**Background**

A supplier of teaching kits sells plug-in sensor modules to schools. It needs a programmable coding robot car that pupils aged ten and up build themselves, then program in Scratch or Arduino. We make light sheet-metal goods and assemble circuit boards.

**Goals**

- Drive at 0.4 m/s on a level floor and climb a 1-in-10 ramp, carrying 150 g on top. Turn on the spot.
- Follow a dark line 20 mm wide and notice obstacles ahead without touching them.
- Run for 2 hours. Recharge overnight without opening the car.
- Take three more modules besides its own sensors.
- Look like a character, with its working parts in view.

**Constraints**

- 3,000 kits a year, at a works cost of about €35.
- New moulds or hardened press tools for at most two pieces.
- Fits a storage tray of 190 x 160 x 110 mm with its module cables plugged in. Mass up to 500 g without added modules.
- Built with a screwdriver and a small spanner. No soldering by pupils, and no push above 100 N.
- Survives a child leaning on the top (50 N), a 10 N knock near the top of its head, and wheels held still by hand. Dry classrooms.
- Existing modules use USB-C plugs (8.25 x 2.4 mm) carrying 5 V and two plain signals.
- Schools own USB-B leads and 5 V adapters with 5.5 x 2.1 mm plugs.
- A later expansion set adds a display on top (four M2.5 fixings, 75 x 31 mm) and a pan servo (opening 23 x 12 mm, screws 27.6 mm apart).
- Pupils' own additions are fixed with M3 screws.

# The design

**What the floor asks of the wheels**

I budget 380 g for the car and check the drive at 430 g plus the 150 g payload, or 5.7 N. With 3% rolling resistance, the 1-in-10 ramp asks 0.57 + 0.17 = 0.74 N. On a 65 mm wheel that is 0.74 x 32.5 / 2 = 12 mN m per side.

Turning on the spot rules out a steered front wheel. Four driven wheels would turn, but they scrub sideways and need two more motors. I take two driven wheels and a ball caster 85.5 mm behind the axle. I estimate that on the ramp about 48% of the loaded weight stands on the driven wheels, so it needs a friction coefficient of about 0.27. Rubber gives that on a dry floor.

The motor is the common plastic TT gearmotor, 48:1. A metal gearmotor with an encoder would be dearer, and €35 has to pay for five circuit boards too. It stalls at 1 A with 80 mN m. I hold each motor to 0.67 A, which leaves 54 mN m at peak, and I count on 20 mN m lasting. From the 5 V rail it turns at 159 rpm, so a 65 mm wheel runs at 0.54 m/s free. A 50 mm wheel would give 0.42 m/s and leave only 4% for load.

**One sheet that carries everything**

A moulded body would use one of my two tools, and the wheels need both: one for the hub, one for the tyre. So the chassis is a single laser-cut blank with five folds, in 1.5 mm aluminium 5052-H32. It weighs about 89 g. Steel of the same thickness would weigh about 260 g and push the car past 500 g. Laser cutting also makes the eyes, smile and windows without tooling.

The deck is 55 mm above the floor and the body 90 mm wide. The gearmotors lie flat inside the side walls, each on two M3 bolts. The nose leans forward and folds back into a chin lip for the line sensor.

Each side wall runs down under its tail fin into a foot 3 mm above the floor. On wheels and caster alone, a child's 50 N at a rear corner of the cover would tip the car: it acts 37 mm outside the line from wheel to caster, 50 x 37 = 1,850 N mm, and the car's own weight holds only 4.2 x 28 = 118. Where the ramp begins, the ground comes 2.2 mm up toward the feet, so they clear it by 0.8 mm.

At 0.5 mm pitch the sheet holds only three turns of an M3 thread. That is enough for the line board and for pupils' light additions, which get 18 spare taps. It is not enough for the posts that carry the top. Each of their studs is therefore locked below the deck, the front two by nuts and the rear two by the caster's posts.

**Stacking cell, controller and cover**

The controller measures 71 x 85 mm. With the cell holder behind it on the deck, the two would take 85 + 20.7 = 105.7 mm of 118.5 mm, and the head needs 18 mm. I stack them instead: holder across the deck, controller on 22 mm posts above it, and a clear 3 mm acrylic cover 14 mm higher on a second set of posts.

One protected 18650 cell holds 2.2 Ah x 3.7 V = 8.1 Wh. The car draws about 3.3 W, which gives 2.5 h. Loose AA cells would have to come out for charging. A foam pad under the controller presses the cell into its bay, and a film separates it from the heads of the holder's screws.

One converter feeds the motors and another feeds processor and modules, so a starting motor cannot restart the program. A stalled motor is cut out after 2 s. A Zener diode takes what the motors feed back when the car is slowed or pushed.

**A face that gets knocked**

Two 16 mm ultrasonic transducers look through a cat-shaped face board. They sit on a ranging board behind it, which stands on a flat foot board with the module socket. A 10 N knock near an ear tip acts 32 mm above the foot board, a moment of 323 N mm. Shared by the header's four 0.6 mm pins alone, that is 323 / 4 / 0.021 = 3,800 MPa, so they would fold. Two tinned brass channels, soldered to the ranging board and clamped under the head screws, take the load instead.

The line board carries two reflective sensors 12 mm apart. Centred on a 20 mm line, each sits 4 mm inside its edge, so the first one to see floor tells the program which way to steer. The program learns the light levels, which saves a trimmer and a setting job.

**Wheels a pupil can press on**

The hub is injection moulded in ABS and the tyre moulded in natural rubber; at 6,000 of each a year both tools earn their place. A plain press fit would depend on the tolerances of shaft and socket. I make the socket a slip fit with six thin ribs that crush, for an estimated push of 85 N. The tyre stretches over the rim without glue.

**Cables, assembly and service**

The controller has six module ports, three a side. One cable runs down through the deck's centre slot to the line board, and another runs under the controller to the head. The motor leads use the centre slot too. The cell's plug has three poles and the motors' sockets two, so the cell cannot be plugged into a motor's socket.

The order is: lower posts and cell holder, gearmotors, line board, film and cell, caster, head, controller with its pad, upper posts, plugs, cover. The wheels come last because they cover the motor bolts. The boards arrive soldered. Changing the cell means taking off the cover and the controller. I accept that, since it charges in place.

**Check against the brief**

- **Size:** met. 165 mm from line board to fin tips, about 139 mm over the looped module cables (126 mm over the tyres), 100 mm to the ears.
- **Mass:** met. The pieces add up to about 429 g, over my own 380 g budget but under 500 g.
- **Speed:** met by calculation. Rolling takes 2.8 of the 64 mN m at which each motor would stall on 5 V without the current limit, so about 0.52 m/s remains.
- **Ramp and payload:** met head-on, 12 mN m against 20 lasting; open for a car that comes askew.
- **Turning on the spot:** met, by driving the wheels in opposite directions.
- **Running time:** met on paper at 2.5 h; an aged cell is to be tested.
- **Charging:** met. 2.2 Ah at 0.36 A from the USB lead is about 6 h, and the adapter takes about 3 h.
- **50 N on top:** to be tested. Simple sums for a push in the middle leave a wide margin; near the rear edge the feet under the tail fins catch the car.
  - Push at a rear corner: the car leans 3.5° until a foot stands. That takes the push to 37 + 6 = 43 mm outside the line from wheel to caster, and the foot stands at 49 mm.
  - Push at the middle of the rear edge: the car leans back 8° onto both feet, and the push ends 1.6 mm behind them. That is 50 x 1.6 = 80 N mm, against 4.2 x 66 = 277 from the car's weight.
  - Cover, as a beam over the 67.5 mm between posts: 844 N mm / 106 mm³ = 8 MPa. A plate on four points peaks higher, but acrylic bears about 70.
  - Deck, counting only the 16 mm between the servo's opening and the centre slot: 322 / 6.0 = 54 MPa, against a yield near 190. The cable slots beside the front posts add some twist.
  - Push at the cover's front edge: the front posts take 59 N together, and the same strip of deck 753 / 6.0 = 126 MPa. At a front corner one post may take up to 85 N, so the deck between it and its cable slot has to be worked out before release.
  - Push at a rear corner, 23 mm out from its post: the cover, counting 25 mm of its width, takes 1,160 / 37.5 = 31 MPa, with a higher peak at the screw hole. The foot's 44 N bends the deck behind the rear cable slot, where the tail lip stiffens it, with 781 / 17.8 = 44 MPa.
  - Acetal wheel shaft, with 12 N at 12 mm: 144 / 10.3 = 14 MPa, against about 60. A push at a front corner puts 39 N on the nearer wheel, which makes it 45 MPa.
- **Knock on the head:** to be tested. The nearer post takes 16 N at 42 mm above the deck. Over half its 4.7 mm width that pulls its stud with about 290 N, or 58 MPa. The lower pins of its brass channel pull on their solder with 16 x 25 / 4 = 100 N, about 9 MPa; the test must cover that joint too.
- **Held wheels:** covered by the current limit and cut-out; heating is to be tested.
- **Line and obstacles:** both sensors are fitted; range and reliability are to be tested.
- **Scratch and Arduino:** not shown yet. The controller's firmware has to be tried with both.
- **Modules:** met for sockets, as four ports stay free. Whether the logic rail's 0.35 A feeds three more modules is to be tested.
- **Display, servo, M3 additions:** met for the holes in cover and deck, though the display will cover the finger window over the radio module's button. The servo goes in only with the fixed head off, because the foot board overhangs its opening by 5 mm. All 18 spare taps stand clear of the cell holder: one pair is 31 mm behind the axle, as at 42 mm it would lie half under the holder.
- **Character and visible parts:** met by the face, the clear cover and the windows.
- **Hand assembly:** a screwdriver and a spanner with 4.7 and 5.5 mm ends suffice. The 85 N push and the stretching of the tyres are to be tested.
- **Tooling:** met, two moulds. The foam pad and the film need only cheap steel-rule dies.
- **Cost:** not costed. The folded sheet, bought gearmotors, single cell and absence of encoders serve it, but a priced parts list has to show the €35 before release.

The weak spots are my own trades. Without encoders the car drifts on a long straight. The line board stands 13 mm ahead of the nose, so it meets a wall first. With a low cell, or with the pan servo working too, the motor rail sags. A car that meets the ramp more than about 11° askew drags a tail foot over the ramp's edge. That stays open: the feet's height and place have to be worked out again, or the buyer asked whether a straight approach will do. And the module ports look like USB but carry plain signals. Resistors on their CC pins keep a USB-C charger from feeding the rail, but not a USB-A charger with an adapter lead, so the controller has a power switch between the rail and the ports that blocks reverse current, at a small extra cost.

design.py (build123d, millimetres) builds the pieces and their assembly, and ends with product, the parts list, where each made piece names the folder of its shop programs. Its other words: bodies: what moves as one, the first standing still; joins: how the copies of a body hold; joints: a tree, each at 0 in the pose drawn; flexible: thin and springy; couples: gears, screws, belts and cables; rolls: how it runs on the floor; cables: drawn only; order: each copy with the way it comes from, and how far; show: about six seconds of the product at work; along: threaded on before the wire is fixed; yearly: how many are made in a year; spec: the ratings, loads, sizes and flows of such a product; drives: what moves each axis; tools: tool points with their payload. Part 1 of 2:

FILE: design.py
"""Two-wheel coding robot car. The nose looks toward -y, x points to the robot's left, and the axle lies at y = 0."""

import math

from build123d import *


UP = (Align.CENTER, Align.CENTER, Align.MIN)
DOWN = (Align.CENTER, Align.CENTER, Align.MAX)
SIDES = (-1, 1)  # right, left

# Wheel
WHEEL_R = 32.5
WHEEL_X = 55.5
WHEEL_TURN = 18
TYRE_W = 15
TYRE_WALL = 2.5
TYRE_STRETCH = 0.6  # on the radius
TREAD_BLOCKS = 30
TREAD_DEPTH = 0.7
TREAD_GROOVE = 0.9
TREAD_RIB = 2.6
TREAD_SLOPE = 15
RIM_R = 25.6
RIM_W = 13
RIM_LIP_R = 22.7
BAND_H, BAND_W = 1.1, 7.6  # raised band between the tyre's beads
HUB_WALL = 1.8
DISH_R, DISH_Z = 19.5, 3
CAP_R, CAP_FOOT_R, CAP_Z = 6.2, 8.6, 5
SPOKE_HOLES = 8
SPOKE_HOLE_AT, SPOKE_HOLE_R, SPOKE_HOLE_TIP = 12.9, 3.7, 6.2
SPOKE_HOLE_Z = -1.8
SPOKE_WALL = 1.4
BOSS_R, BOSS_Z = 4.1, -9.7
SHAFT_PLAY, SHAFT_PRESS, CRUSH_RIB = 0.16, 0.12, 0.3  # the socket is a slip fit, and its six thin ribs grip with about 85 N

# Chassis
SHEET = 1.5
BEND_R = 1.5
OUTER_R = BEND_R + SHEET
HALF_W = 45
DECK_Z = 55
SKIRT_Z = 21
BROW_Y = -27
TAIL_Y = 91.5
TAIL_H = 7
NOSE_LEAN = 27
NOSE_HALF_W = 42.8
CHIN_L = 14  # no spanner or press has room behind the nose, so the chin is tapped
FLAT_HALF_W = HALF_W - OUTER_R
BROW_BEND, CHIN_BEND = 90 - NOSE_LEAN, 90 + NOSE_LEAN
LEAN = math.tan(math.radians(NOSE_LEAN))
BROW_SETBACK, CHIN_SETBACK = (OUTER_R * math.tan(math.radians(a / 2)) for a in (BROW_BEND, CHIN_BEND))
DECK_FRONT, DECK_REAR = BROW_Y + BROW_SETBACK, TAIL_Y - OUTER_R
CHIN_Y = BROW_Y - (DECK_Z - SKIRT_Z) * LEAN + CHIN_SETBACK
NOSE_L = (DECK_Z - SKIRT_Z) / math.cos(math.radians(NOSE_LEAN)) - BROW_SETBACK - CHIN_SETBACK
WALL_TOP = DECK_Z - OUTER_R
WALL_SETBACK = 1
WALL_REAR = 87.3
FIN_NOTCH_Z, FIN_HEEL_Y, FIN_Y = 44.3, 84, 109.3
FIN_FOOT_Z, FIN_FOOT_L = 3, 8  # the feet catch the car when a push near the cover's rear edge tips it, and clear a 1-in-10 ramp
FIN_RISE = 24
FIN_SLOT = (99.2, 39, 14.4, 5)  # y, z, length, width
HOOK_Y, HOOK_Z, HOOK_L, HOOK_DROP, HOOK_W = 77.3, 40.3, 15.8, 6, 3.8
WINDOW_Y, WINDOW_Z = (-32.7, -17), (28.5, 45)
SHAFT_HOLE = 10
EYE_X, EYE_DOWN, EYE_W, EYE_H = 19.6, 10.9, 25, 16
EYE_PITCH, EYE_SLOT = 3.65, 1.9
SMILE_W, SMILE_DOWN, SMILE_SAG, SMILE_H = 22.6, 19.6, 1.9, 2.8
M3, M3_PITCH, M3_CLEAR = 3, 0.5, 3.2
FRONT_ROW_Y = -20.6
FRONT_SLOT = (32, 13.6, 3)  # x, length, width
PILOT_PITCH, PILOT_D = 4.7, 2.5
CABLE_SLOT_X, CABLE_SLOT_Y, CABLE_SLOT = 26.5, (10.6, 68.8), (21.4, 8)
CENTRE_SLOT_Y, CENTRE_SLOT = 35, (33, 10)
SERVO_WINDOW = (-5, -3.6, 23, 12)  # x, y, length, width
SERVO_HOLE_PITCH, SERVO_HOLE_D = 27.6, 2
ARROW_X, ARROW_Y, ARROW_L = 35.7, 64.5, 13
SPARE_HOLES = [(21.5, FRONT_ROW_Y), (34, -8.3), (22.3, -1.8), (17.3, 12.8), (36.5, 15), (36.5, 31), (23.3, 34.7), (30, 82.5), (36.5, 86)]

# Posts, controller and cover
POST_AF, POST_STUD = 4.7, 6
POST_SINK = 3.5  # room in the deck for the run-out of the stud's thread
POST_X, POST_Y = 18.5, (18, 85.5)
LOWER_POST, UPPER_POST, HEAD_POST = 22, 14, 8
CASTER_POST = 32
POSTS = [(side * POST_X, y) for y in POST_Y for side in SIDES]
PCB = 1.6
BOARD_Z = DECK_Z + LOWER_POST
BOARD_TOP = BOARD_Z + PCB
BOARD_HALF_W, BOARD_Y = 35.5, (6.5, 91.5)
COVER_T = 3
COVER_Z = BOARD_TOP + UPPER_POST
DISPLAY_HOLES, DISPLAY_HOLE, DISPLAY_Y = (75, 31), 2.9, 72  # 1602 display module, on M2.5 posts
COVER_RIM = 3.5
COVER_WING_X = DISPLAY_HOLES[0] / 2 + COVER_RIM
COVER_STEP_Y, COVER_WING_Y = (DISPLAY_Y + side * (DISPLAY_HOLES[1] / 2 + COVER_RIM) for side in SIDES)
COVER_TAB_X, COVER_TAB_Y = 18.5, 96.5
COVER_WINDOW = (7.5, 74.5, 13, 19)  # x, y, width, length
COVER_HOLE, COVER_SEAT = 3.4, 4.4
FLAT_HEAD_D, FLAT_HEAD_H, FLAT_SCREW_L = 5.5, 1.65, 8

# Sockets: place (x, y, turn) of the mouth or middle, and legs (x, y, hole) about it
USB_C_SOCKET, USB_C_MOUTH, USB_C_TONGUE = (8.94, 3.26, 7.35), (8.34, 2.56, 6.2), (6.69, 0.7, 4.45)  # USB Type-C receptacle
USB_C_PLUG = (8.25, 2.4)  # USB Type-C plug
USB_C_Z = USB_C_SOCKET[1] / 2
USB_C_PROUD = 0.5
SLEEVE, SLEEVE_AT = (10.6, 5.6, 15.5), 1.8
GRIP_END = 22
PORT_Y, PORT_PITCH = 21.6, 12.2
PORTS = [(side * (BOARD_HALF_W + USB_C_PROUD), PORT_Y + k * PORT_PITCH, -90 * side) for side in SIDES for k in range(3)]
USB_B = (12, 16.4, 10.9)  # USB Type-B receptacle
USB_B_AT = (-34.8, 74, 90)
USB_B_LEGS = [(side * 1.25, y, 0.92) for side in SIDES for y in (-13.06, -15.06)] + [(side * 6.02, -10.35, 2.33) for side in SIDES]
JACK = (9, 13.5, 11)  # DC-005 socket, for a 5.5 x 2.1 barrel plug
JACK_AT = (BOARD_HALF_W, 11.2, -90)
JACK_LUG, JACK_SLOT = (2.4, 0.4), (3, 1)
JACK_LUGS = [(0, -13.7, 0), (0, -7.7, 0), (-4.7, -10.7, 90)]  # places of the flat lugs of centre pin, sleeve and switch
XH_PITCH, XH_ENDS, XH_DEEP, XH_HIGH, XH_HOLE = 2.5, 4.9, 5.75, 7, 0.95  # JST XH
MOTOR_POLES, CELL_POLES = 2, 3  # the cell's plug has an empty middle pole, so that it fits no motor socket
MOTOR_LEGS, CELL_LEGS = ([((k - (poles - 1) / 2) * XH_PITCH, 0, XH_HOLE) for k in range(poles)] for poles in (MOTOR_POLES, CELL_POLES))
MOTOR_SOCKETS = [(31, 59.3, 90), (31, 67.8, 90)]
CELL_SOCKET = (28.2, 87.5, 0)
JST_WALL, JST_FLOOR, JST_PROUD = 0.8, 2, 2.5
LEG_L = PCB + 1.2
PIN_PITCH, PIN_D, PIN_HOLE = 2.54, 0.7, 1

# Head
HEAD_POSTS = [(side * 11, -13) for side in SIDES]
FOOT_Z = DECK_Z + HEAD_POST
FOOT_HALF_W, FOOT_REAR = 15, -4.5
FOOT_PORT = (0, FOOT_REAR + USB_C_PROUD, 0)
FACE_Y = -22.4
RANGER = (45, 20)
HEAD_Z = FOOT_Z + PCB + RANGER[1] / 2
FACE_HALF_W, FACE_TOP, FACE_BOTTOM = 26.8, 11, -10.3
EAR_FOOT_X, EAR_TIP = 9.7, 27.3
TAB_HALF_W, TAB_BOTTOM = 17.5, -12.8
CAN_X, CAN_D, CAN_H = 13, 16, 12
CAN_LEGS = [(-5, 0, PIN_HOLE), (5, 0, PIN_HOLE)]
CRYSTAL_UP = 6.8
LINK_PINS = [(side * 20.5, level * 8.2) for level in (1, -1) for side in SIDES]
HEADER_DOWN, HEADER_REACH = -7.8, 4
HEADER_X = [(k - 1.5) * PIN_PITCH for k in range(4)]
HEADER_Y = FACE_Y + PCB + HEADER_REACH
BRACKET_T, BRACKET_W, BRACKET_L, BRACKET_BEND = 1, 10, 11.3, 0.8  # two channels behind the face take knocks off the header's pins
BRACKET_H, BRACKET_HEEL_H = 8, 5  # the walls at the board and at the rear
BRACKET_HOLE, BRACKET_HOLE_Y = 3.4, HEAD_POSTS[0][1] - FACE_Y - PCB
BRACKET_PIN_Z, BRACKET_PIN_L, BRACKET_PIN_HOLE = (3, 7), 1.4, 1.6  # square pins that stand in plated holes and end inside the board
BRACKET_OUTER_R = BRACKET_BEND + BRACKET_T
BRACKET_FLAT = BRACKET_W - 2 * BRACKET_OUTER_R
BRACKET_PINS = [[(x + side * (BRACKET_W - BRACKET_T) / 2, z - RANGER[1] / 2, BRACKET_PIN_HOLE) for side in SIDES for z in BRACKET_PIN_Z] for x, y in HEAD_POSTS]

# Line sensor
LINE_HALF_W, LINE_FRONT = 11.5, -55.5
LINE_REAR = -12.3
LINE_Z = SKIRT_Z - PCB
LINE_SCREWS = [(side * 7.5, -30.5) for side in SIDES]
LINE_PORT = (0, LINE_REAR + USB_C_PROUD, 0)
SENSOR = (4.4, 8.7, 5.6)
SENSORS = [(side * 6, -50.3, 0) for side in SIDES]
SENSOR_LEGS = [(x, y, 0.8) for y in (2.25, -2.25) for x in (-1.27, 1.27)]

# Cell and holder
CELL_D, CELL_L, CELL_BAY = 18.4, 68, 18.7  # 18650 with its protection board
CELL_END_D, CELL_SLEEVE = 13, 0.2  # the bare end inside the rolled sleeve
HOLDER_L, HOLDER_W, HOLDER_H = 76, 20.7, 17.5
HOLDER_SIDE_H, HOLDER_WALL, HOLDER_Y = 11.5, 1.5, 52.5
CLIP_X, CLIP_L, CLIP_H = 22, 20, 16.5  # where the sides rise and close over the cell
HOLDER_FLOOR, HOLDER_FLOOR_W = 1.4, 16.4
HOLDER_SINK, HOLDER_HOLE = 6.4, 3.8  # the screws' heads end under the floor, and their cones reach into the deck's holes
HOLDER_SCREWS = [(side * 18, HOLDER_Y) for side in SIDES]
HOLDER_END = HOLDER_L / 2 - HOLDER_WALL
LINER = (2 * HOLDER_END - 0.4, HOLDER_FLOOR_W - 0.4, 0.25)  # insulating film between the screws' heads and the cell
CELL_PAD = (50, 12, 3)  # foam under the controller, squeezed by a third, holds the cell down in its bay
PAD_R = 1.5
CONTACT_UP = HOLDER_FLOOR + CELL_BAY / 2
CELL_UP = HOLDER_FLOOR + LINER[2] + CELL_D / 2
CONTACT_T = 0.7
LEAD_HOLE = (7.3, 3.2, 2.6)  # y, z, diameter

# TT gearmotor 1:48: the output shaft is z, the side at z = BOX_T lies on the wall, the motor lies at -x
BOX_FRONT, BOX_REAR, BOX_W, BOX_T, BOX_WALL = 11.3, -26.3, 22.5, 18.8, 1.2
BOX_MID = BOX_T / 2
SHAFT_D, SHAFT_FLAT, SHAFT_OUT = 5.4, 3.7, 9
BOLT_BACK, BOLT_PITCH = 20.5, 17.5
BOLTS = [(-BOLT_BACK, side * BOLT_PITCH / 2) for side in SIDES]
BOX_SCREWS = [(-23.6, side * 5.8) for side in SIDES]
BOX_PEGS = [(8.4, side * 8.4) for side in SIDES]
CRADLE_L, CRADLE_T, HOOK_X = 11, 16.8, -32
MODULE, BACKLASH = 0.5, 0.08
MOTOR_TEETH, CROWN_TEETH, PINION_TEETH, GEAR_TEETH, LAST_TEETH, OUTPUT_TEETH = 8, 24, 15, 30, 9, 36
GEAR_SPAN = MODULE * (PINION_TEETH + GEAR_TEETH) / 2
GEAR_PIN, GEAR_PLAY = 2, 0.06
GEAR_Z = (1.3, 4.4, 12.2, 14.3, 17.5)  # levels of the stack
MOTOR_D, MOTOR_FLAT, MOTOR_CAN_L, MOTOR_CAP_L, MOTOR_SHAFT = 20.2, 15.1, 20, 4.5, 2  # size 130
MOTOR_NOSE_D, MOTOR_TAIL_D, MOTOR_BOSS = 6.1, 10, 1.7
MOTOR_L = MOTOR_CAN_L + MOTOR_CAP_L
TAB_X, TAB_OUT, TAB_BACK = 5.5, 10, MOTOR_CAN_L + 2
STRAP_W, STRAP_T = 8, 0.8
BOX_X = HALF_W - SHEET - BOX_T

# Ball caster under the rear posts
CASTER_Z = DECK_Z - SHEET - CASTER_POST
BALL_D, CUP_D, FLANGE_D, FLANGE_T = 15, 21, 31, 1.2


def spot(x, y, turn, z=0):
    return Location((x, y, z), (0, 0, turn))


def leg_holes(place, legs):
    """The holes (x, y, diameter) that a part at that place needs in its board."""
    return [(*tuple((spot(*place) * Pos(x, y)).position)[:2], d) for x, y, d in legs]


def corners(sketch, *points):
    """The sketch's vertices nearest to those points."""
    return [sketch.vertices().sort_by_distance((*point, 0))[0] for point in points]


# ---------------------------------------------------------------- chassis

# A nut or a caster post under the deck locks each lower post's stud and bears its load, so the sheet's three turns of thread only place it.
SPARE_TAPS = [(side * x, y) for x, y in SPARE_HOLES for side in SIDES]


def deck_sketch():
    with BuildSketch() as deck:
        with Locations((0, (DECK_FRONT + DECK_REAR) / 2)):
            Rectangle(2 * FLAT_HALF_W, DECK_REAR - DECK_FRONT)
        with Locations(*[(side * FRONT_SLOT[0], FRONT_ROW_Y) for side in SIDES]):
            SlotOverall(*FRONT_SLOT[1:], mode=Mode.SUBTRACT)
        with Locations((0, FRONT_ROW_Y)), GridLocations(PILOT_PITCH, 0, 3, 1):
            Circle(PILOT_D / 2, mode=Mode.SUBTRACT)
        with Locations(*[(side * CABLE_SLOT_X, y) for side in SIDES for y in CABLE_SLOT_Y]):
            SlotOverall(*CABLE_SLOT, rotation=90, mode=Mode.SUBTRACT)
        with Locations(*HEAD_POSTS):
            Circle(M3_CLEAR / 2, mode=Mode.SUBTRACT)
        with Locations(*HOLDER_SCREWS):
            Circle(HOLDER_HOLE / 2, mode=Mode.SUBTRACT)
        with Locations((0, CENTRE_SLOT_Y)):
            SlotOverall(*CENTRE_SLOT, rotation=90, mode=Mode.SUBTRACT)
        with Locations(SERVO_WINDOW[:2]):  # for the pan servo of the expansion set
            RectangleRounded(*SERVO_WINDOW[2:], 0.75, mode=Mode.SUBTRACT)
            with GridLocations(SERVO_HOLE_PITCH, 0, 2, 1):
                Circle(SERVO_HOLE_D / 2, mode=Mode.SUBTRACT)
        with Locations(*[(side * ARROW_X, ARROW_Y) for side in SIDES]):  # arrows that point ahead
            Polygon((0, 0), (2, 4.5), (0.9, 4.5), (0.9, ARROW_L), (-0.9, ARROW_L), (-0.9, 4.5), (-2, 4.5), align=None, mode=Mode.SUBTRACT)
    return deck.sketch


def wall_sketch():
    """A side wall below its bend, in y and z."""
    front = lambda z: (BROW_Y + WALL_SETBACK - (DECK_Z - z) * LEAN, z)
    fin_top = FIN_NOTCH_Z + (FIN_Y - WALL_REAR) * math.tan(math.radians(FIN_RISE))
    tip, sole, toe, heel, notch = (FIN_Y, fin_top), (FIN_Y, FIN_FOOT_Z), (FIN_Y - FIN_FOOT_L, FIN_FOOT_Z), (FIN_HEEL_Y, SKIRT_Z), (WALL_REAR, FIN_NOTCH_Z)
    with BuildSketch() as window:
        Polygon((WINDOW_Y[0], WINDOW_Z[0]), (WINDOW_Y[1], WINDOW_Z[0]), (WINDOW_Y[1], WINDOW_Z[1]), (WINDOW_Y[0] + (WINDOW_Z[1] - WINDOW_Z[0]) * LEAN, WINDOW_Z[1]), align=None)
        fillet(window.vertices(), 0.75)
    with BuildSketch() as wall:
        Polygon((DECK_FRONT, WALL_TOP), front(WALL_TOP - 1), front(SKIRT_Z), heel, toe, sole, tip, notch, (WALL_REAR, WALL_TOP), align=None)
        fillet(corners(wall, front(SKIRT_Z)), 2.5)
        fillet(corners(wall, tip, sole, toe, heel, front(WALL_TOP - 1)), 1.8)
        fillet(corners(wall, notch), 0.75)
        add(window.sketch, mode=Mode.SUBTRACT)
        with Locations(FIN_SLOT[:2]):
            SlotOverall(*FIN_SLOT[2:], rotation=FIN_RISE, mode=Mode.SUBTRACT)
        with Locations((HOOK_Y - HOOK_L / 2, HOOK_Z)):  # L-shaped cut-out
            SlotCenterToCenter(HOOK_L, HOOK_W, mode=Mode.SUBTRACT)
        with Locations((HOOK_Y, HOOK_Z - HOOK_DROP / 2)):
            SlotCenterToCenter(HOOK_DROP, HOOK_W, rotation=90, mode=Mode.SUBTRACT)
        with Locations((0, WHEEL_R)):
            Circle(SHAFT_HOLE / 2, mode=Mode.SUBTRACT)
            with Locations(*[(-x, z) for x, z in BOLTS]):
                Circle(M3_CLEAR / 2, mode=Mode.SUBTRACT)
    return wall.sketch


def eye_sketch():
    """Five slots that fill an ellipse."""
    half = lambda v: EYE_W / 2 * math.sqrt(1 - (2 * v / EYE_H) ** 2)
    low, high, lid = EYE_PITCH - EYE_SLOT / 2, EYE_PITCH + EYE_SLOT / 2, 2 * EYE_PITCH - EYE_SLOT / 2 - 0.2
    with BuildSketch() as eye:
        Polygon((-half(low), low), (half(low), low), (half(high), high), (-half(high), high), align=None)
        fillet(eye.vertices(), 0.6)
        with BuildLine():
            arc = ThreePointArc((half(lid), lid), (0, EYE_H / 2), (-half(lid), lid))
            Line(arc @ 1, arc @ 0)
        make_face()
        fillet(eye.vertices().filter_by_position(Axis.Y, lid - 0.1, EYE_H), 0.25)
        mirror(about=Plane.XZ)
        RectangleRounded(EYE_W, EYE_SLOT, 0.7)
    return eye.sketch


def nose_sketch():
    """The nose between its two bends; y runs down the slope."""
    with BuildSketch() as smile:
        with BuildLine():
            tips = [(side * (SMILE_W / 2 + 1.2), SMILE_DOWN - 0.5) for side in SIDES]
            ThreePointArc(tips[0], (0, SMILE_DOWN + SMILE_SAG), tips[1])
            ThreePointArc(tips[1], (0, SMILE_DOWN + SMILE_SAG + SMILE_H), tips[0])
        make_face()
        fillet(smile.vertices(), 0.35)
    eye = eye_sketch()
    with BuildSketch() as nose:
        Polygon((-FLAT_HALF_W, 0), (FLAT_HALF_W, 0), (NOSE_HALF_W, 1), (NOSE_HALF_W, NOSE_L), (-NOSE_HALF_W, NOSE_L), (-NOSE_HALF_W, 1), align=None)
        with Locations(*[(side * EYE_X, EYE_DOWN) for side in SIDES]):
            add(eye, mode=Mode.SUBTRACT)
        add(smile.sketch, mode=Mode.SUBTRACT)
    return nose.sketch


def lip_sketch(half_width, length):
    with BuildSketch() as lip:
        Rectangle(2 * half_width, length, align=(Align.CENTER, Align.MIN))
        fillet(lip.vertices().group_by(Axis.Y)[-1], 2)
    return lip.sketch


def fold(start, angle, width):
    """A bend that begins on the x axis of the plane start, which lies on the outer face, and the plane in which the sheet runs on."""
    with BuildPart() as bend:
        with BuildSketch(Plane.XZ):
            Rectangle(width, SHEET, align=(Align.CENTER, Align.MAX))
        revolve(axis=Axis((0, 0, -OUTER_R), (-1, 0, 0)), revolution_arc=angle)
    return start.location * bend.part, Plane(start.location * Pos(0, 0, -OUTER_R) * Rot(-angle, 0, 0) * Pos(0, 0, OUTER_R))


def make_chassis():
    brow, nose_plane = fold(Plane(spot(0, DECK_FRONT, 180, DECK_Z)), BROW_BEND, 2 * FLAT_HALF_W)
    chin, chin_plane = fold(Plane(nose_plane.location * Pos(0, NOSE_L)), CHIN_BEND, 2 * NOSE_HALF_W)
    tail, tail_plane = fold(Plane(spot(0, DECK_REAR, 0, DECK_Z)), 90, 2 * FLAT_HALF_W)
    shoulders = [fold(Plane(spot(side * FLAT_HALF_W, (DECK_FRONT + WALL_REAR) / 2, -90 * side, DECK_Z)), 90, WALL_REAR - DECK_FRONT)[0] for side in SIDES]
    panels = [(Plane.XY.offset(DECK_Z), deck_sketch()), (nose_plane, nose_sketch()), (chin_plane, lip_sketch(NOSE_HALF_W, CHIN_L)),
              (tail_plane, lip_sketch(FLAT_HALF_W, TAIL_H - OUTER_R)), (Plane.YZ.offset(HALF_W), wall_sketch()), (Plane.YZ.offset(SHEET - HALF_W), wall_sketch())]
    with BuildPart() as chassis:
        add([brow, chin, tail, *shoulders])
        for plane, sketch in panels:
            with BuildSketch(plane):
                add(sketch)
            extrude(amount=SHEET, dir=-plane.z_dir)
        with Locations(*[(x, y, DECK_Z) for x, y in SPARE_TAPS]):
            Hole(M3 / 2, depth=SHEET)
        with Locations(*[(x, y, DECK_Z) for x, y in POSTS]):
            CounterSinkHole(M3 / 2, POST_SINK / 2, depth=SHEET, counter_sink_angle=90)
        with Locations(*[(x, y, SKIRT_Z) for x, y in LINE_SCREWS]):
            Cylinder(M3 / 2, SHEET, align=UP, mode=Mode.SUBTRACT)
    return chassis.part


def cover_sketch():
    half = [(BOARD_HALF_W, BOARD_Y[0]), (BOARD_HALF_W, COVER_STEP_Y - 3), (COVER_WING_X, COVER_STEP_Y), (COVER_WING_X, COVER_WING_Y), (COVER_TAB_X + 2, COVER_WING_Y), (COVER_TAB_X, COVER_TAB_Y)]
    with BuildSketch() as cover:
        Polygon(*half, *[(-x, y) for x, y in reversed(half)], align=None)
        fillet(cover.vertices(), 2)
        with Locations(COVER_WINDOW[:2]):  # a finger reaches the button of the radio module through it
            RectangleRounded(*COVER_WINDOW[2:], 2, mode=Mode.SUBTRACT)
        with Locations(*POSTS):
            Circle(COVER_HOLE / 2, mode=Mode.SUBTRACT)
        with Locations((0, DISPLAY_Y)), GridLocations(*DISPLAY_HOLES, 2, 2):  # for the display of the expansion set, whose cable goes to a module port
            Circle(DISPLAY_HOLE / 2, mode=Mode.SUBTRACT)
    return cover.sketch


def make_cover():
    with BuildPart() as cover:
        extrude(cover_sketch(), amount=COVER_T)
        with Locations(*[(x, y, COVER_T) for x, y in POSTS]):
            CounterSinkHole(COVER_HOLE / 2, COVER_SEAT / 2, counter_sink_angle=90)
    return cover.part


def bracket_wall_sketch():
    """A wall of the bracket above its bend, in y and z; the ranging board's back is y = 0."""
    with BuildSketch() as wall:
        Polygon((0, BRACKET_OUTER_R), (BRACKET_L, BRACKET_OUTER_R), (BRACKET_L, BRACKET_HEEL_H), (BRACKET_L - (BRACKET_H - BRACKET_HEEL_H), BRACKET_H), (0, BRACKET_H), align=None)
        with Locations(*[(0, z) for z in BRACKET_PIN_Z]):
            Rectangle(BRACKET_PIN_L, BRACKET_T, align=(Align.MAX, Align.CENTER))
        chamfer(wall.vertices().group_by(Axis.X)[0], 0.3)
    return wall.sketch


def make_head_bracket():
    wall = bracket_wall_sketch()
    with BuildPart() as bracket:
        with BuildSketch(Plane.XZ) as section:
            Rectangle(BRACKET_W, 2 * BRACKET_OUTER_R + 1, align=(Align.CENTER, Align.MIN))
            fillet(section.vertices().group_by(Axis.Y)[0], BRACKET_OUTER_R)
            offset(amount=-BRACKET_T, mode=Mode.SUBTRACT)
            Rectangle(BRACKET_W, BRACKET_OUTER_R, align=(Align.CENTER, Align.MIN), mode=Mode.INTERSECT)
        extrude(amount=BRACKET_L, dir=(0, 1, 0))
        with BuildSketch(Plane.YZ.offset(-BRACKET_W / 2), Plane.YZ.offset(BRACKET_W / 2 - BRACKET_T)):
            add(wall)
        extrude(amount=BRACKET_T, dir=(1, 0, 0))
        with Locations((0, BRACKET_HOLE_Y, BRACKET_T)):
            Hole(BRACKET_HOLE / 2)
    return bracket.part


# ---------------------------------------------------------------- wheel (axis z, the outer side up)


def teardrop(grow=0.0):
    """One spoke hole on the x axis, its tip outward."""
    with BuildSketch() as drop:
        with BuildLine():
            CenterArc((SPOKE_HOLE_AT, 0), SPOKE_HOLE_R + grow, 90, 180)
            EllipticalCenterArc((SPOKE_HOLE_AT, 0), SPOKE_HOLE_TIP + grow, SPOKE_HOLE_R + grow, start_angle=-90, arc_size=180)
        make_face()
    return drop.sketch


def shaft_sketch(less=0.0):
    """The TT gearmotor's shaft: 5.4 with two flats 3.7 apart."""
    with BuildSketch() as shaft:
        Circle((SHAFT_D - less) / 2)
        Rectangle(SHAFT_FLAT - less, 2 * SHAFT_D, mode=Mode.INTERSECT)
    return shaft.sketch


def make_hub():
    edge, band, bore, under = RIM_W / 2, BAND_W / 2, RIM_R - HUB_WALL, DISH_Z - HUB_WALL
    shaft_end = BOX_X + BOX_T + SHAFT_OUT - WHEEL_X
    with BuildSketch() as collars:  # the walls round the spoke holes run together into a ring
        with PolarLocations(0, SPOKE_HOLES):
            add(teardrop(SPOKE_WALL))
        Circle(SPOKE_HOLE_AT + 1.5)
        Circle(SPOKE_HOLE_AT - SPOKE_HOLE_R - SPOKE_WALL + 0.2, mode=Mode.SUBTRACT)
    with BuildSketch() as socket:
        add(shaft_sketch(-SHAFT_PLAY))
        rib_x, rib_y = ((size - SHAFT_PRESS + CRUSH_RIB) / 2 for size in (SHAFT_FLAT, SHAFT_D))
        with GridLocations(2 * rib_x, SHAFT_D / 2, 2, 2):
            Circle(CRUSH_RIB / 2, mode=Mode.SUBTRACT)
        with GridLocations(0, 2 * rib_y, 1, 2):
            Circle(CRUSH_RIB / 2, mode=Mode.SUBTRACT)
    with BuildPart() as spoke_hole:
        loft([Pos(0, 0, SPOKE_HOLE_Z) * teardrop(-0.25), Pos(0, 0, DISH_Z + 1) * teardrop(0.05)])
    with BuildPart() as hub:
        with BuildSketch(Plane.XZ) as section:
            Polygon((0, CAP_Z - 0.5), (1.4, CAP_Z), (CAP_R, CAP_Z), (CAP_FOOT_R, DISH_Z), (DISH_R + 0.7, DISH_Z), (RIM_LIP_R, edge), (RIM_R - 0.1, edge),
                    (RIM_R, band), (RIM_R + BAND_H - 0.1, band - 0.4), (RIM_R + BAND_H, 0), (RIM_R + BAND_H - 0.1, 0.4 - band), (RIM_R, -band), (RIM_R - 0.1, -edge),
                    (bore + 0.2, -edge), (bore, edge - 2.4), (DISH_R + 1.8, under), (CAP_FOOT_R - 0.8, under), (CAP_R - 0.8, CAP_Z - HUB_WALL),
                    (BOSS_R + 0.2, CAP_Z - HUB_WALL), (BOSS_R, BOSS_Z), (0, BOSS_Z), align=None)
            fillet(corners(section, (CAP_R, CAP_Z), (DISH_R + 0.7, DISH_Z), (RIM_LIP_R, edge)), 1.5)
            fillet(corners(section, (CAP_FOOT_R, DISH_Z), (RIM_R, edge), (RIM_R, -edge), (bore, edge - 2.4), (RIM_R, band), (RIM_R, -band)), 0.6)
            fillet(corners(section, (CAP_R - 0.8, CAP_Z - HUB_WALL), (BOSS_R + 0.2, CAP_Z - HUB_WALL)), 0.45)
        revolve(axis=Axis.Z)
        with BuildSketch(Plane.XY.offset(SPOKE_HOLE_Z)):
            add(collars.sketch)
        extrude(amount=under - SPOKE_HOLE_Z)
        fillet([root for root in hub.edges().filter_by_position(Axis.Z, under - 0.01, under + 0.01) if SPOKE_HOLE_AT < math.hypot(*tuple(root @ 0.5)[:2]) < DISH_R + 1.5], 0.5)
        with PolarLocations(0, SPOKE_HOLES):
            add(spoke_hole.part, mode=Mode.SUBTRACT)
        with BuildSketch(Plane.XY.offset(BOSS_Z)):  # socket, whose floor stops the shaft
            add(socket.sketch)
        extrude(amount=shaft_end - BOSS_Z, mode=Mode.SUBTRACT)
        with BuildSketch(Plane.XY.offset(BOSS_Z)):  # lead-in
            add(shaft_sketch(-0.8))
        extrude(amount=1.1, taper=30, mode=Mode.SUBTRACT)
        with BuildSketch(Plane.XY.offset(shaft_end)):  # cored out above the shaft
            add(shaft_sketch(0.8))
        extrude(amount=CAP_Z - HUB_WALL - shaft_end, taper=1, mode=Mode.SUBTRACT)
    return hub.part


def make_tyre():
    seat, bead, side, inner = RIM_R - TYRE_STRETCH, BAND_W / 2 + 0.1, TYRE_W / 2, WHEEL_R - TYRE_WALL
    shoulder = (WHEEL_R - 1.6, side - 0.7)
    floor = Plane((WHEEL_R - TREAD_DEPTH + 0.4, 0, 0), x_dir=(0, 1, 0), z_dir=Vector(1, 0, 0).rotate(Axis.Y, -TREAD_SLOPE))
    pitch = 360 / TREAD_BLOCKS
    with BuildPart() as grooves:  # a cross groove and a U-groove on each shoulder
        with BuildSketch(floor):
            with Locations((0, 0.8)):
                Rectangle(TREAD_GROOVE + 0.1, side, align=(Align.CENTER, Align.MIN))
        with BuildSketch(Plane(Rot(0, 0, pitch / 2) * floor.location)):
            with Locations((0, 3.3)):
                Rectangle(4.2, side, align=(Align.CENTER, Align.MIN))
                with Locations((0, TREAD_GROOVE)):
                    Rectangle(4.2 - 2 * TREAD_GROOVE, side, align=(Align.CENTER, Align.MIN), mode=Mode.SUBTRACT)
        extrude(amount=2)
        mirror(about=Plane.XY)
    with BuildPart() as tyre:
        with BuildSketch(Plane.XZ) as section:
            with BuildLine():
                ThreePointArc((shoulder[0], -shoulder[1]), (WHEEL_R, 0), shoulder)
                ThreePointArc((inner - 0.6, TYRE_WALL - side), (inner, 0), (inner - 0.6, side - TYRE_WALL))
                for way in SIDES:
                    ThreePointArc((shoulder[0], way * shoulder[1]), (inner - 1.8, way * (side - 0.2)), (seat, way * (RIM_W / 2 - 0.1)))
                    Polyline((seat, way * (RIM_W / 2 - 0.1)), (seat, way * bead), (RIM_R + BAND_H, way * bead), (inner - 2, way * (side - TYRE_WALL)), (inner - 0.6, way * (side - TYRE_WALL)))
            make_face()
            fillet(corners(section, shoulder, (shoulder[0], -shoulder[1])), 0.8)
            with Locations(*[(WHEEL_R, way * (TREAD_RIB + TREAD_GROOVE) / 2) for way in SIDES]):  # grooves beside the centre rib
                Rectangle(2 * TREAD_DEPTH + 0.3, TREAD_GROOVE, mode=Mode.SUBTRACT)
        revolve(axis=Axis.Z)
        with PolarLocations(0, TREAD_BLOCKS, start_angle=pitch / 4):
            add(grooves.part, mode=Mode.SUBTRACT)
    return tyre.part


# ---------------------------------------------------------------- circuit boards, bare

CONTROLLER_LEGS = leg_holes(USB_B_AT, USB_B_LEGS) + leg_holes(CELL_SOCKET, CELL_LEGS) + [hole for place in MOTOR_SOCKETS for hole in leg_holes(place, MOTOR_LEGS)]
CANS = [(side * CAN_X, 0, 0) for side in SIDES]


def board(outline, holes):
    with BuildPart() as bare:
        extrude(outline, amount=PCB)
        for x, y, d in holes:
            with Locations((x, y, PCB)):
                Hole(d / 2)
    return bare.part


def plate_sketch(half_width, front, rear, radius):
    with BuildSketch() as plate:
        with Locations((0, (front + rear) / 2)):
            RectangleRounded(2 * half_width, rear - front, radius)
    return plate.sketch


def controller_sketch():
    return plate_sketch(BOARD_HALF_W, *BOARD_Y, 1.5)


def make_controller():
    with BuildSketch() as slotted:
        add(controller_sketch())
        with Locations(*[spot(*JACK_AT) * spot(*lug) for lug in JACK_LUGS]):
            SlotOverall(*JACK_SLOT, mode=Mode.SUBTRACT)
    return board(slotted.sketch, [(x, y, M3_CLEAR) for x, y in POSTS] + CONTROLLER_LEGS)


def face_sketch():
    half = [(TAB_HALF_W, TAB_BOTTOM), (TAB_HALF_W + 2, FACE_BOTTOM), (FACE_HALF_W, FACE_BOTTOM), (FACE_HALF_W, EAR_TIP), (EAR_FOOT_X, FACE_TOP)]
    with BuildSketch() as face:
        Polygon(*half, *[(-x, y) for x, y in reversed(half)], align=None)
        fillet(corners(face, *[(side * FACE_HALF_W, FACE_BOTTOM) for side in SIDES]), 3.5)
        fillet(corners(face, *[(side * x, y) for x, y in (*half[:2], *half[3:]) for side in SIDES]), 1.7)
        with Locations(*[place[:2] for place in CANS]):
            Circle(CAN_D / 2 + 0.2, mode=Mode.SUBTRACT)
        with Locations((0, CRYSTAL_UP)):
            SlotOverall(11.8, 5.2, mode=Mode.SUBTRACT)
        with Locations((0, HEADER_DOWN)):  # room for the header's solder joints
            RectangleRounded(10.4, 3, 0.8, mode=Mode.SUBTRACT)
    return face.sketch


def make_face_board():
    return board(face_sketch(), [(x, y, PIN_HOLE) for x, y in LINK_PINS])


def ranging_sketch():
    return plate_sketch(RANGER[0] / 2, -RANGER[1] / 2, RANGER[1] / 2, 1)


def make_ranging_board():
    pins = [(x, y, PIN_HOLE) for x, y in LINK_PINS + [(x, HEADER_DOWN) for x in HEADER_X]]
    return board(ranging_sketch(), pins + sum(BRACKET_PINS, []) + [hole for place in CANS for hole in leg_holes(place, CAN_LEGS)])


def foot_sketch():
    return plate_sketch(FOOT_HALF_W, FACE_Y, FOOT_REAR, 3)


def make_foot_board():
    return board(foot_sketch(), [(x, y, M3_CLEAR) for x, y in HEAD_POSTS] + [(x, HEADER_Y, PIN_HOLE) for x in HEADER_X])


def line_sketch():
    return plate_sketch(LINE_HALF_W, LINE_FRONT, LINE_REAR, 3)


def make_line_board():
    return board(line_sketch(), [(x, y, M3_CLEAR) for x, y in LINE_SCREWS] + [hole for place in SENSORS for hole in leg_holes(place, SENSOR_LEGS)])


# ---------------------------------------------------------------- sockets, plugs and sensors (the board's top is z = 0, a mouth looks toward +y)


def legs(holes):
    with BuildPart() as pins:
        for x, y, d in holes:
            with Locations((x, y, 0)):
                Cylinder(d / 2 - 0.15, LEG_L, align=DOWN)
    return pins.part


def across(y, z):
    """A sketch plane square to the mouth's direction, which looks toward +y."""
    return Plane((0, y, z), x_dir=(1, 0, 0), z_dir=(0, 1, 0))


def make_usb_c_socket():
    with BuildPart() as socket:
        with BuildSketch(across(0, USB_C_Z)):
            RectangleRounded(*USB_C_SOCKET[:2], 1.4)
        extrude(amount=-USB_C_SOCKET[2])
        with BuildSketch(across(0, USB_C_Z)):
            SlotOverall(*USB_C_MOUTH[:2])
        extrude(amount=-USB_C_MOUTH[2], mode=Mode.SUBTRACT)
        chamfer(socket.faces().sort_by(Axis.Y)[-1].inner_wires()[0].edges(), 0.12)
    return socket.part


def make_usb_c_tongue():
    with BuildPart() as tongue:
        with BuildSketch(across(-USB_C_MOUTH[2], USB_C_Z)):
            SlotOverall(*USB_C_MOUTH[:2])
        extrude(amount=0.3)
        with BuildSketch(across(-USB_C_MOUTH[2], USB_C_Z)):
            Rectangle(*USB_C_TONGUE[:2])
        extrude(amount=USB_C_TONGUE[2] + 0.3)
    return tongue.part


def make_usb_c_plug():
    tip = 0.3 - USB_C_MOUTH[2]
    with BuildPart() as plug:
        with BuildSketch(across(tip, USB_C_Z)):
            SlotOverall(*USB_C_PLUG)
        extrude(amount=SLEEVE_AT - 0.6 - tip)
        chamfer(plug.faces().sort_by(Axis.Y)[0].edges(), 0.3)
        with BuildSketch(across(tip, USB_C_Z)):  # its contacts grip the tongue
            Rectangle(USB_C_TONGUE[0] - 0.02, USB_C_TONGUE[1] - 0.04)
        extrude(amount=USB_C_TONGUE[2] + 0.5, mode=Mode.SUBTRACT)
    return plug.part


def make_plug_grip():
    wide, high, long = SLEEVE
    with BuildPart() as grip:
        with BuildSketch(across(SLEEVE_AT - 0.6, USB_C_Z)):
            SlotOverall(wide - 0.8, high - 0.8)
        extrude(amount=long + 0.6)
        with BuildSketch(across(SLEEVE_AT + long, USB_C_Z)):
            SlotOverall(wide, high)
        extrude(amount=2)
        fillet(grip.faces().sort_by(Axis.Y)[-1].edges(), 0.5)
        with Locations(across(SLEEVE_AT + long + 2, USB_C_Z)):  # strain relief
            Cone(2.25, 2, GRIP_END - SLEEVE_AT - long - 2, align=UP)
    return grip.part


def make_plug_sleeve():
    wide, high, long = SLEEVE
    with BuildPart() as sleeve:
        with BuildSketch(across(SLEEVE_AT, USB_C_Z)):
            SlotOverall(wide, high)
            SlotOverall(wide - 0.8, high - 0.8, mode=Mode.SUBTRACT)
        extrude(amount=long)
    return sleeve.part


def usb_b_mouth():
    with BuildSketch() as mouth:
        Rectangle(8.45, 7.78)
        chamfer(mouth.vertices().group_by(Axis.Y)[0], 1.6)
    return mouth.sketch


def make_usb_b_socket():
    wide, long, high = USB_B
    with BuildPart() as socket:
        with BuildSketch(across(0, high / 2)):
            RectangleRounded(wide, high, 0.6)
        extrude(amount=-long)
        with BuildSketch(across(-0.4, high / 2)):
            Rectangle(wide - 0.8, high - 0.8)
        extrude(amount=0.8 - long, mode=Mode.SUBTRACT)
        extrude(across(0, high / 2) * usb_b_mouth(), amount=0.4, both=True, mode=Mode.SUBTRACT)
        with Locations(*[(side * wide / 2, -6, high * 0.6) for side in SIDES]):  # side springs
            Box(0.4, 7, 2, mode=Mode.SUBTRACT)
        add(legs(USB_B_LEGS))
    return socket.part


def make_usb_b_insert():
    wide, long, high = USB_B
    with BuildPart() as insert:
        with BuildSketch(across(-0.4, high / 2)):
            Rectangle(wide - 0.8, high - 0.8)
        extrude(amount=0.8 - long)
        with BuildSketch(across(0, high / 2)):
            add(usb_b_mouth())
        extrude(amount=-9, mode=Mode.SUBTRACT)
        with BuildSketch(across(-9, high / 2)):
            RectangleRounded(5.6, 3.2, 0.4)
        extrude(amount=8.2)
    return insert.part


def make_barrel_jack():
    wide, long, high = JACK
    axis = high - wide / 2
    with BuildPart() as jack:
        with BuildSketch(across(0, high / 2)):
            RectangleRounded(wide, high, 0.4)
        extrude(amount=-3.5)
        with BuildSketch(across(0, axis)):
            Circle(wide / 2 - 0.4)
            Rectangle(wide, axis, align=(Align.CENTER, Align.MIN))
        extrude(amount=-long)
        with Locations(across(0, axis)):
            Cylinder(3.15, 10, align=DOWN, mode=Mode.SUBTRACT)
        with Locations(*[spot(*lug, -LEG_L) for lug in JACK_LUGS[1:]]):
            Box(*JACK_LUG, LEG_L + 3, align=UP)
    return jack.part


def make_jack_contact():
    wide, long, high = JACK
    axis = high - wide / 2
    with BuildPart() as contact:  # the centre pin's rivet and its strap, which runs down the back and ends as a lug
        with BuildSketch(across(-long, (axis + 2 - LEG_L) / 2)):
            SlotOverall(axis + 2 + LEG_L, JACK_LUG[0], rotation=90)
        extrude(amount=-JACK_LUG[1])
        with Locations(across(-long, axis)):
            Cylinder(1, 0.8, align=DOWN)
    return contact.part


def make_jack_pin():
    with BuildPart() as pin:
        with Locations(across(-10, JACK[2] - JACK[0] / 2)):
            Cylinder(1, 8.5, align=UP)
        fillet(pin.edges().sort_by(Axis.Y)[-1], 0.7)
    return pin.part


def jst_size(holes):
    return XH_ENDS + (len(holes) - 1) * XH_PITCH, XH_DEEP, XH_HIGH


def jst_pocket(size):
    """The plug's outline, with the rib that keys it."""
    with BuildSketch() as pocket:
        Rectangle(size[0] - 2 * JST_WALL, size[1] - 2 * JST_WALL)
        with Locations((0, -size[1] / 2)):
            Rectangle(2, size[1], align=(Align.CENTER, Align.MIN), mode=Mode.ADD)
        Rectangle(size[0], size[1] - 2 * JST_WALL + 0.8, mode=Mode.INTERSECT)
        with Locations((0, size[1] / 2 - JST_WALL)):
            Rectangle(size[0], 1, align=(Align.CENTER, Align.MIN), mode=Mode.SUBTRACT)
    return pocket.sketch


def jst_socket(holes):
    size = jst_size(holes)
    with BuildPart() as socket:
        Box(*size, align=UP)
        with BuildSketch(Plane.XY.offset(JST_FLOOR)):
            add(jst_pocket(size))
        extrude(amount=size[2], mode=Mode.SUBTRACT)
        with Locations(*[(x, y, JST_FLOOR) for x, y, d in holes]):
            Cylinder(0.32, 3.5, align=UP)
        add(legs(holes))
    return socket.part


def jst_plug(holes):
    size = jst_size(holes)
    with BuildPart() as plug:
        with BuildSketch(Plane.XY.offset(JST_FLOOR)):
            add(jst_pocket(size))
        extrude(amount=size[2] - JST_FLOOR + JST_PROUD)
        chamfer(plug.edges().group_by(Axis.Z)[0], 0.15)
        with Locations((0, 0, size[2] + JST_PROUD)):  # finger ledge
            Box(size[0], size[1] - 2 * JST_WALL, 0.9, align=DOWN)
        with Locations(*[(x, y, JST_FLOOR) for x, y, d in holes]):
            Cylinder(0.3, 4, align=UP, mode=Mode.SUBTRACT)
    return plug.part


def make_motor_socket():
    return jst_socket(MOTOR_LEGS)


def make_motor_plug():
    return jst_plug(MOTOR_LEGS)


def make_cell_socket():
    return jst_socket(CELL_LEGS)


def make_cell_plug():
    return jst_plug(CELL_LEGS)


def make_transducer():
    with BuildPart() as can:
        Cylinder(CAN_D / 2, CAN_H, align=UP)
        fillet(can.edges().sort_by(Axis.Z)[-1], 0.6)
        with Locations((0, 0, CAN_H)):
            Cylinder(CAN_D / 2 - 1.5, 0.4, align=DOWN, mode=Mode.SUBTRACT)
        with Locations((0, 0, 1)):
            Cylinder(CAN_D / 2 - 0.6, CAN_H - 1.4, align=UP, mode=Mode.SUBTRACT)
            Cylinder(1, 4.5, align=UP)  # stem and horn of the piezo disc
            with Locations((0, 0, 4.5)):
                Cone(1, 3.6, 2.5, align=UP)
        add(legs(CAN_LEGS))
    return can.part


def make_transducer_mesh():
    with BuildPart() as mesh:
        with BuildSketch(Plane.XY.offset(CAN_H - 0.7)):
            Circle(CAN_D / 2 - 0.6)
            with Locations(*[(x, y) for x in range(-6, 7) for y in range(-6, 7) if math.hypot(x, y) < CAN_D / 2 - 1.8]):
                Rectangle(0.5, 0.5, mode=Mode.SUBTRACT)
        extrude(amount=0.3)
    return mesh.part


def make_link_pin():
    with BuildPart() as pin:
        Cylinder(PIN_D / 2, 2 * PCB + 2)
        chamfer(pin.edges().filter_by(GeomType.CIRCLE), 0.15)
    return pin.part

def make_head_header():
    """Right-angle header on the ranging board's back; its legs point down into the foot board."""
    drop = RANGER[1] / 2 + HEADER_DOWN + LEG_L
    with BuildPart() as header:
        Box(len(HEADER_X) * PIN_PITCH, PIN_PITCH, PIN_PITCH, align=DOWN)
        with Locations(*[(x, 0, -HEADER_REACH) for x in HEADER_X]):
            Box(0.64, 0.64, 0.64)
            Cylinder(PIN_D / 2 - 0.05, HEADER_REACH + LEG_L, align=UP)
            Cylinder(PIN_D / 2 - 0.05, drop, rotation=(90, 0, 0), align=UP)
    return header.part


def make_line_sensor():
    with BuildPart() as sensor:
        Box(*SENSOR, align=UP)
        chamfer(sensor.edges().filter_by(Axis.Z), 0.3)
        with Locations((0, 0, SENSOR[2])), GridLocations(0, SENSOR[1] / 2, 1, 2):
            Cylinder(1.5, 1, align=DOWN, mode=Mode.SUBTRACT)
        add(legs(SENSOR_LEGS))
    return sensor.part


# ---------------------------------------------------------------- cell and holder (the cell lies along x)


def make_cell():
    with BuildPart() as cell:
        Cylinder(CELL_D / 2, CELL_L - 1.2, align=UP)
        fillet(cell.edges().filter_by(GeomType.CIRCLE), 0.5)
        Cylinder(CELL_END_D / 2, CELL_SLEEVE, align=UP, mode=Mode.SUBTRACT)
        with Locations((0, 0, CELL_L)):
            Cylinder(3.3, 2, align=DOWN)
    return cell.part


def pad(length, width, thickness):
    with BuildPart() as cut:
        with BuildSketch():
            RectangleRounded(length, width, PAD_R)
        extrude(amount=thickness)
    return cut.part


def make_holder_liner():
    return pad(*LINER)


def make_cell_pad():
    return pad(*CELL_PAD)


def make_cell_holder():
    with BuildPart() as holder:
        with BuildSketch(Plane.YZ) as end:
            Rectangle(HOLDER_W, HOLDER_H, align=(Align.CENTER, Align.MIN))
            fillet(end.vertices().group_by(Axis.Y)[-1], 3)
            fillet(end.vertices().group_by(Axis.Y)[0], 1)
        extrude(amount=HOLDER_L / 2, both=True)
        with BuildSketch(Plane.YZ):
            with Locations((0, CONTACT_UP)):
                Circle(CELL_BAY / 2)
                Rectangle(CELL_D - 0.8, HOLDER_H, align=(Align.CENTER, Align.MIN))  # the clips close over the cell
            with Locations((0, HOLDER_FLOOR)):
                Rectangle(HOLDER_FLOOR_W, CELL_D / 2, align=(Align.CENTER, Align.MIN))
        extrude(amount=HOLDER_END, both=True, mode=Mode.SUBTRACT)
        with BuildSketch(Plane.XZ):  # the sides are low beside and between the clips
            with Locations((0, HOLDER_SIDE_H)):
                Rectangle(2 * HOLDER_END, HOLDER_H, align=(Align.CENTER, Align.MIN))
            with Locations(*[(side * CLIP_X, CLIP_H) for side in SIDES]):
                RectangleRounded(CLIP_L, CLIP_H, 2.5, align=(Align.CENTER, Align.MAX), mode=Mode.SUBTRACT)
        extrude(amount=HOLDER_W, both=True, mode=Mode.SUBTRACT)
        for side in SIDES:
            with Locations(Plane((side * HOLDER_L / 2, 0, CONTACT_UP), x_dir=(0, 1, 0), z_dir=(side, 0, 0))):
                CounterBoreHole(1, 3.5, 0.8, depth=HOLDER_WALL)
            with Locations(Plane((side * HOLDER_L / 2, side * LEAD_HOLE[0], LEAD_HOLE[1]), z_dir=(side, 0, 0))):
                Hole(LEAD_HOLE[2] / 2, depth=HOLDER_WALL + 1)
        with Locations(*[(x, 0, HOLDER_FLOOR) for x, y in HOLDER_SCREWS]):
            Cone(M3 / 2, HOLDER_SINK / 2, (HOLDER_SINK - M3) / 2, align=DOWN, mode=Mode.SUBTRACT)
    return holder.part


def rivet(thickness):
    """A contact on the inside of an end wall (z = 0), riveted through it."""
    with BuildPart() as contact:
        Cylinder(4, thickness, align=UP)
        Cylinder(1, HOLDER_WALL - 0.8, align=DOWN)
        with Locations((0, 0, 0.8 - HOLDER_WALL)):
            Cylinder(2.4, 0.4, align=DOWN)
            with PolarLocations(2.4, 6):  # the eyelet splits into a star as it is set
                Box(2.4, 0.5, 0.4, align=DOWN, mode=Mode.SUBTRACT)
    return contact.part


def make_plus_contact():
    return rivet(CONTACT_T)


def make_minus_spring():
    wire, fitted = 0.6, 2 * HOLDER_END - CONTACT_T - CELL_L + CELL_SLEEVE  # 8 long when free
    coil = Helix(pitch=(fitted - wire) / 3, height=fitted - wire, radius=3.4, center=(0, 0, wire / 2 + 0.04), cone_angle=-12)
    with BuildPart() as spring:
        with BuildSketch(Plane(coil @ 0, z_dir=coil % 0)):
            Circle(wire / 2)
        sweep(path=coil, is_frenet=True)
        add(rivet(CONTACT_T))
    return spring.part


# ---------------------------------------------------------------- gearmotor


def gear_sketch(teeth, phase, shift=0.0):
    """Involute teeth of 20 degrees; one tooth points along the angle phase."""
    pitch_r, pressure = MODULE * teeth / 2, math.radians(20)
    base, root, tip = pitch_r * math.cos(pressure), pitch_r + MODULE * (shift - 1.25), pitch_r + MODULE * (shift + 0.9)
    involute = lambda a: math.tan(a) - a
    thick = MODULE * (math.pi / 2 + 2 * shift * math.tan(pressure)) - BACKLASH
    half = lambda r: math.degrees(thick / (2 * pitch_r) + involute(pressure) - involute(math.acos(min(base / r, 1))))
    at = lambda r, angle: Vector(r, 0).rotate(Axis.Z, angle)
    start = max(base, root)
    with BuildSketch() as gear:
        with BuildLine():
            for k in range(teeth):
                a = phase + 360 * k / teeth
                for way in SIDES:
                    ThreePointArc(*[at(r, a + way * half(r)) for r in (start, (start + tip) / 2, tip)])
                    if root < base:
                        Line(at(root, a + way * half(base)), at(base, a + way * half(base)))
                Line(at(tip, a - half(tip)), at(tip, a + half(tip)))
                Line(at(root, a + half(start)), at(root, a + 360 / teeth - half(start)))
        make_face()
    return gear.sketch


def compound_gear(*wheels):
    """Wheels (sketch, from z, to z) in one moulding that runs on a pin."""
    with BuildPart() as gear:
        for sketch, low, high in wheels:
            extrude(Pos(0, 0, low) * sketch, amount=high - low, dir=(0, 0, 1))
        Cylinder((GEAR_PIN + GEAR_PLAY) / 2, BOX_T, align=UP, mode=Mode.SUBTRACT)
    return gear.part


def make_crown_gear():
    pitch_z, outer = BOX_MID - MODULE * MOTOR_TEETH / 2, MODULE * CROWN_TEETH / 2 + 0.7
    root_z = pitch_z - 1.25 * MODULE
    with BuildPart() as tooth:
        with BuildSketch(Plane.YZ.offset(outer - 1.2)):
            Polygon((-0.5, root_z - 0.1), (0.5, root_z - 0.1), (0.27, pitch_z), (0.08, pitch_z + 0.8 * MODULE), (-0.08, pitch_z + 0.8 * MODULE), (-0.27, pitch_z), align=None)
        extrude(amount=1.1)
    blank = compound_gear((gear_sketch(PINION_TEETH, 180 / PINION_TEETH, 0.2), GEAR_Z[0], GEAR_Z[1] + 0.3), (Circle(outer), GEAR_Z[1] + 0.3, root_z), (Circle(2), root_z, GEAR_Z[2] - 0.1))
    with BuildPart() as gear:
        add(blank)
        with PolarLocations(0, CROWN_TEETH, start_angle=180 / CROWN_TEETH):
            add(tooth.part)
    return gear.part


def make_second_gear():
    return compound_gear((Circle(2), GEAR_Z[0], GEAR_Z[0] + 0.4), (gear_sketch(GEAR_TEETH, 180, -0.2), GEAR_Z[0] + 0.4, GEAR_Z[1]), (gear_sketch(PINION_TEETH, 180, 0.2), GEAR_Z[1], GEAR_Z[3]))


def make_third_gear():
    return compound_gear((gear_sketch(GEAR_TEETH, 180 / GEAR_TEETH, -0.2), GEAR_Z[2], GEAR_Z[3] - 0.2), (gear_sketch(LAST_TEETH, 180 / LAST_TEETH, 0.4), GEAR_Z[3] - 0.2, GEAR_Z[4]))


def make_output_gear():
    teeth, shaft = gear_sketch(OUTPUT_TEETH, 180, -0.4), shaft_sketch()
    with BuildPart() as gear:
        with BuildSketch(Plane.XY.offset(GEAR_Z[3] + 0.1)):
            add(teeth)
        extrude(amount=GEAR_Z[4] - GEAR_Z[3] - 0.1)
        with Locations((0, 0, GEAR_Z[4])):
            Cylinder(SHAFT_D / 2, BOX_T + 1 - GEAR_Z[4], align=UP)
        with BuildSketch(Plane.XY.offset(BOX_T)):
            add(shaft, rotation=WHEEL_TURN)
        extrude(amount=SHAFT_OUT)
        chamfer(gear.edges().group_by(Axis.Z)[-1], 0.3)
        Cylinder((GEAR_PIN + GEAR_PLAY) / 2, BOX_T, align=UP, mode=Mode.SUBTRACT)
        with Locations((0, 0, BOX_T + SHAFT_OUT)):
            Hole(0.9, depth=6)
    return gear.part


def make_gear_pin():
    with BuildPart() as pin:
        with Locations((0, 0, 0.4)):
            Cylinder(GEAR_PIN / 2, BOX_T - 0.8, align=UP)
        chamfer(pin.edges().filter_by(GeomType.CIRCLE), 0.15)
    return pin.part


def motor_sketch(grow=0.0):
    with BuildSketch() as outline:
        Circle(MOTOR_D / 2 + grow)
        Rectangle(2 * MOTOR_D, MOTOR_FLAT + 2 * grow, mode=Mode.INTERSECT)
    return outline.sketch


MOTOR_PLANE = Plane((BOX_REAR, 0, BOX_MID), x_dir=(0, 1, 0), z_dir=(1, 0, 0))  # the motor's front face; its shaft points along z


def gearbox_half(keep):
    with BuildPart() as half:
        with BuildSketch() as plan:
            with Locations(((BOX_FRONT + BOX_REAR) / 2, 0)):
                Rectangle(BOX_FRONT - BOX_REAR, BOX_W)
            fillet(plan.vertices().group_by(Axis.X)[-1], 4.5)
        extrude(amount=BOX_T)
        with BuildSketch(MOTOR_PLANE):  # cradle
            Circle(BOX_W / 2 - 0.05)
            Rectangle(BOX_W, CRADLE_T, mode=Mode.INTERSECT)
            add(motor_sketch(), mode=Mode.SUBTRACT)
        extrude(amount=-CRADLE_L)
        with Locations(*[(HOOK_X, 0, BOX_MID + side * (CRADLE_T + STRAP_T) / 2) for side in SIDES]):  # hooks for the strap
            Box(3, 4, STRAP_T)
        with Locations((BOX_FRONT + 2.5, 0, BOX_MID)):  # front lug
            Box(5, 5, 2.6)
            Hole(1.4)
        with Locations((-GEAR_SPAN, 0, 0)):  # locating nub
            Cylinder(2, 2, align=DOWN)
        with BuildSketch(Plane.XY.offset(BOX_WALL)):  # room of the gears
            with Locations((-GEAR_SPAN / 2 + 1, 0)):
                RectangleRounded(2 * (BOX_FRONT - BOX_WALL - 1) + GEAR_SPAN, BOX_W - 2 * BOX_WALL, 9)
        extrude(amount=BOX_T - 2 * BOX_WALL, mode=Mode.SUBTRACT)
        with Locations(MOTOR_PLANE):
            Cylinder(MOTOR_NOSE_D / 2, 8, align=UP, mode=Mode.SUBTRACT)
        with Locations((0, 0, BOX_MID), (-GEAR_SPAN, 0, BOX_MID)):  # seats of the pins
            Cylinder(GEAR_PIN / 2, BOX_T - 0.8, mode=Mode.SUBTRACT)
        with Locations((0, 0, BOX_T)):
            Hole(SHAFT_D / 2 + 0.05, depth=BOX_WALL)
        with Locations(*BOLTS):
            Hole(M3 / 2 + 0.05)
        with Locations(*BOX_SCREWS):
            Cylinder(1, 16.4, align=UP, mode=Mode.SUBTRACT)
            Cylinder(1.8, 1.4, align=UP, mode=Mode.SUBTRACT)
        split(bisect_by=Plane.XY.offset(BOX_MID), keep=keep)
        with Locations(*[(x, y, BOX_MID) for x, y in BOX_PEGS]):
            Cylinder(0.8, 3, align=UP, mode=Mode.ADD if keep == Keep.BOTTOM else Mode.SUBTRACT)
    return half.part


def make_gearbox_base():
    return gearbox_half(Keep.BOTTOM)


def make_gearbox_lid():
    return gearbox_half(Keep.TOP)


def make_gearbox_screw():
    with BuildPart() as screw:
        with Locations((0, 0, 1.4)):
            Cylinder(1.7, 1.2, align=DOWN)
            Cylinder(1, 14, align=UP)
        with PolarLocations(0, 2, angular_range=180):
            Box(2, 0.5, 1.8, mode=Mode.SUBTRACT)
    return screw.part


def make_motor_strap():
    end, front = BOX_REAR - MOTOR_L - MOTOR_BOSS, HOOK_X + 4
    with BuildPart() as strap:
        with BuildSketch(Plane.XZ) as loop:
            with Locations((front, BOX_MID)):
                Rectangle(front - end + STRAP_T, CRADLE_T + 2 * STRAP_T, align=(Align.MAX, Align.CENTER))
                fillet(loop.vertices().group_by(Axis.X)[0], 2)
                Rectangle(front - end, CRADLE_T, align=(Align.MAX, Align.CENTER), mode=Mode.SUBTRACT)
        extrude(amount=STRAP_W / 2, both=True)
        with Locations((HOOK_X, 0, BOX_MID)):
            Box(3, 4.2, BOX_T, mode=Mode.SUBTRACT)
        with Locations(MOTOR_PLANE):
            Cylinder(MOTOR_SHAFT, 2 * MOTOR_L, align=DOWN, mode=Mode.SUBTRACT)
    return strap.part


def make_motor_can():
    with BuildPart() as can:
        extrude(motor_sketch(), amount=-MOTOR_CAN_L)
        extrude(Pos(0, 0, -0.6) * motor_sketch(-0.5), amount=-MOTOR_CAN_L, mode=Mode.SUBTRACT)
        Cylinder(MOTOR_NOSE_D / 2, MOTOR_BOSS, align=UP)  # front bush
        Hole((MOTOR_SHAFT + GEAR_PLAY) / 2)
    return can.part


def make_motor_magnet():
    with BuildPart() as magnet:
        with BuildSketch(Plane.XY.offset(-3)):
            Circle(MOTOR_D / 2 - 0.5)
            Circle(6.7, mode=Mode.SUBTRACT)
            Polygon((0, 0), (MOTOR_D, -MOTOR_D), (MOTOR_D, MOTOR_D), align=None, mode=Mode.INTERSECT)
        extrude(amount=-12)
    return magnet.part
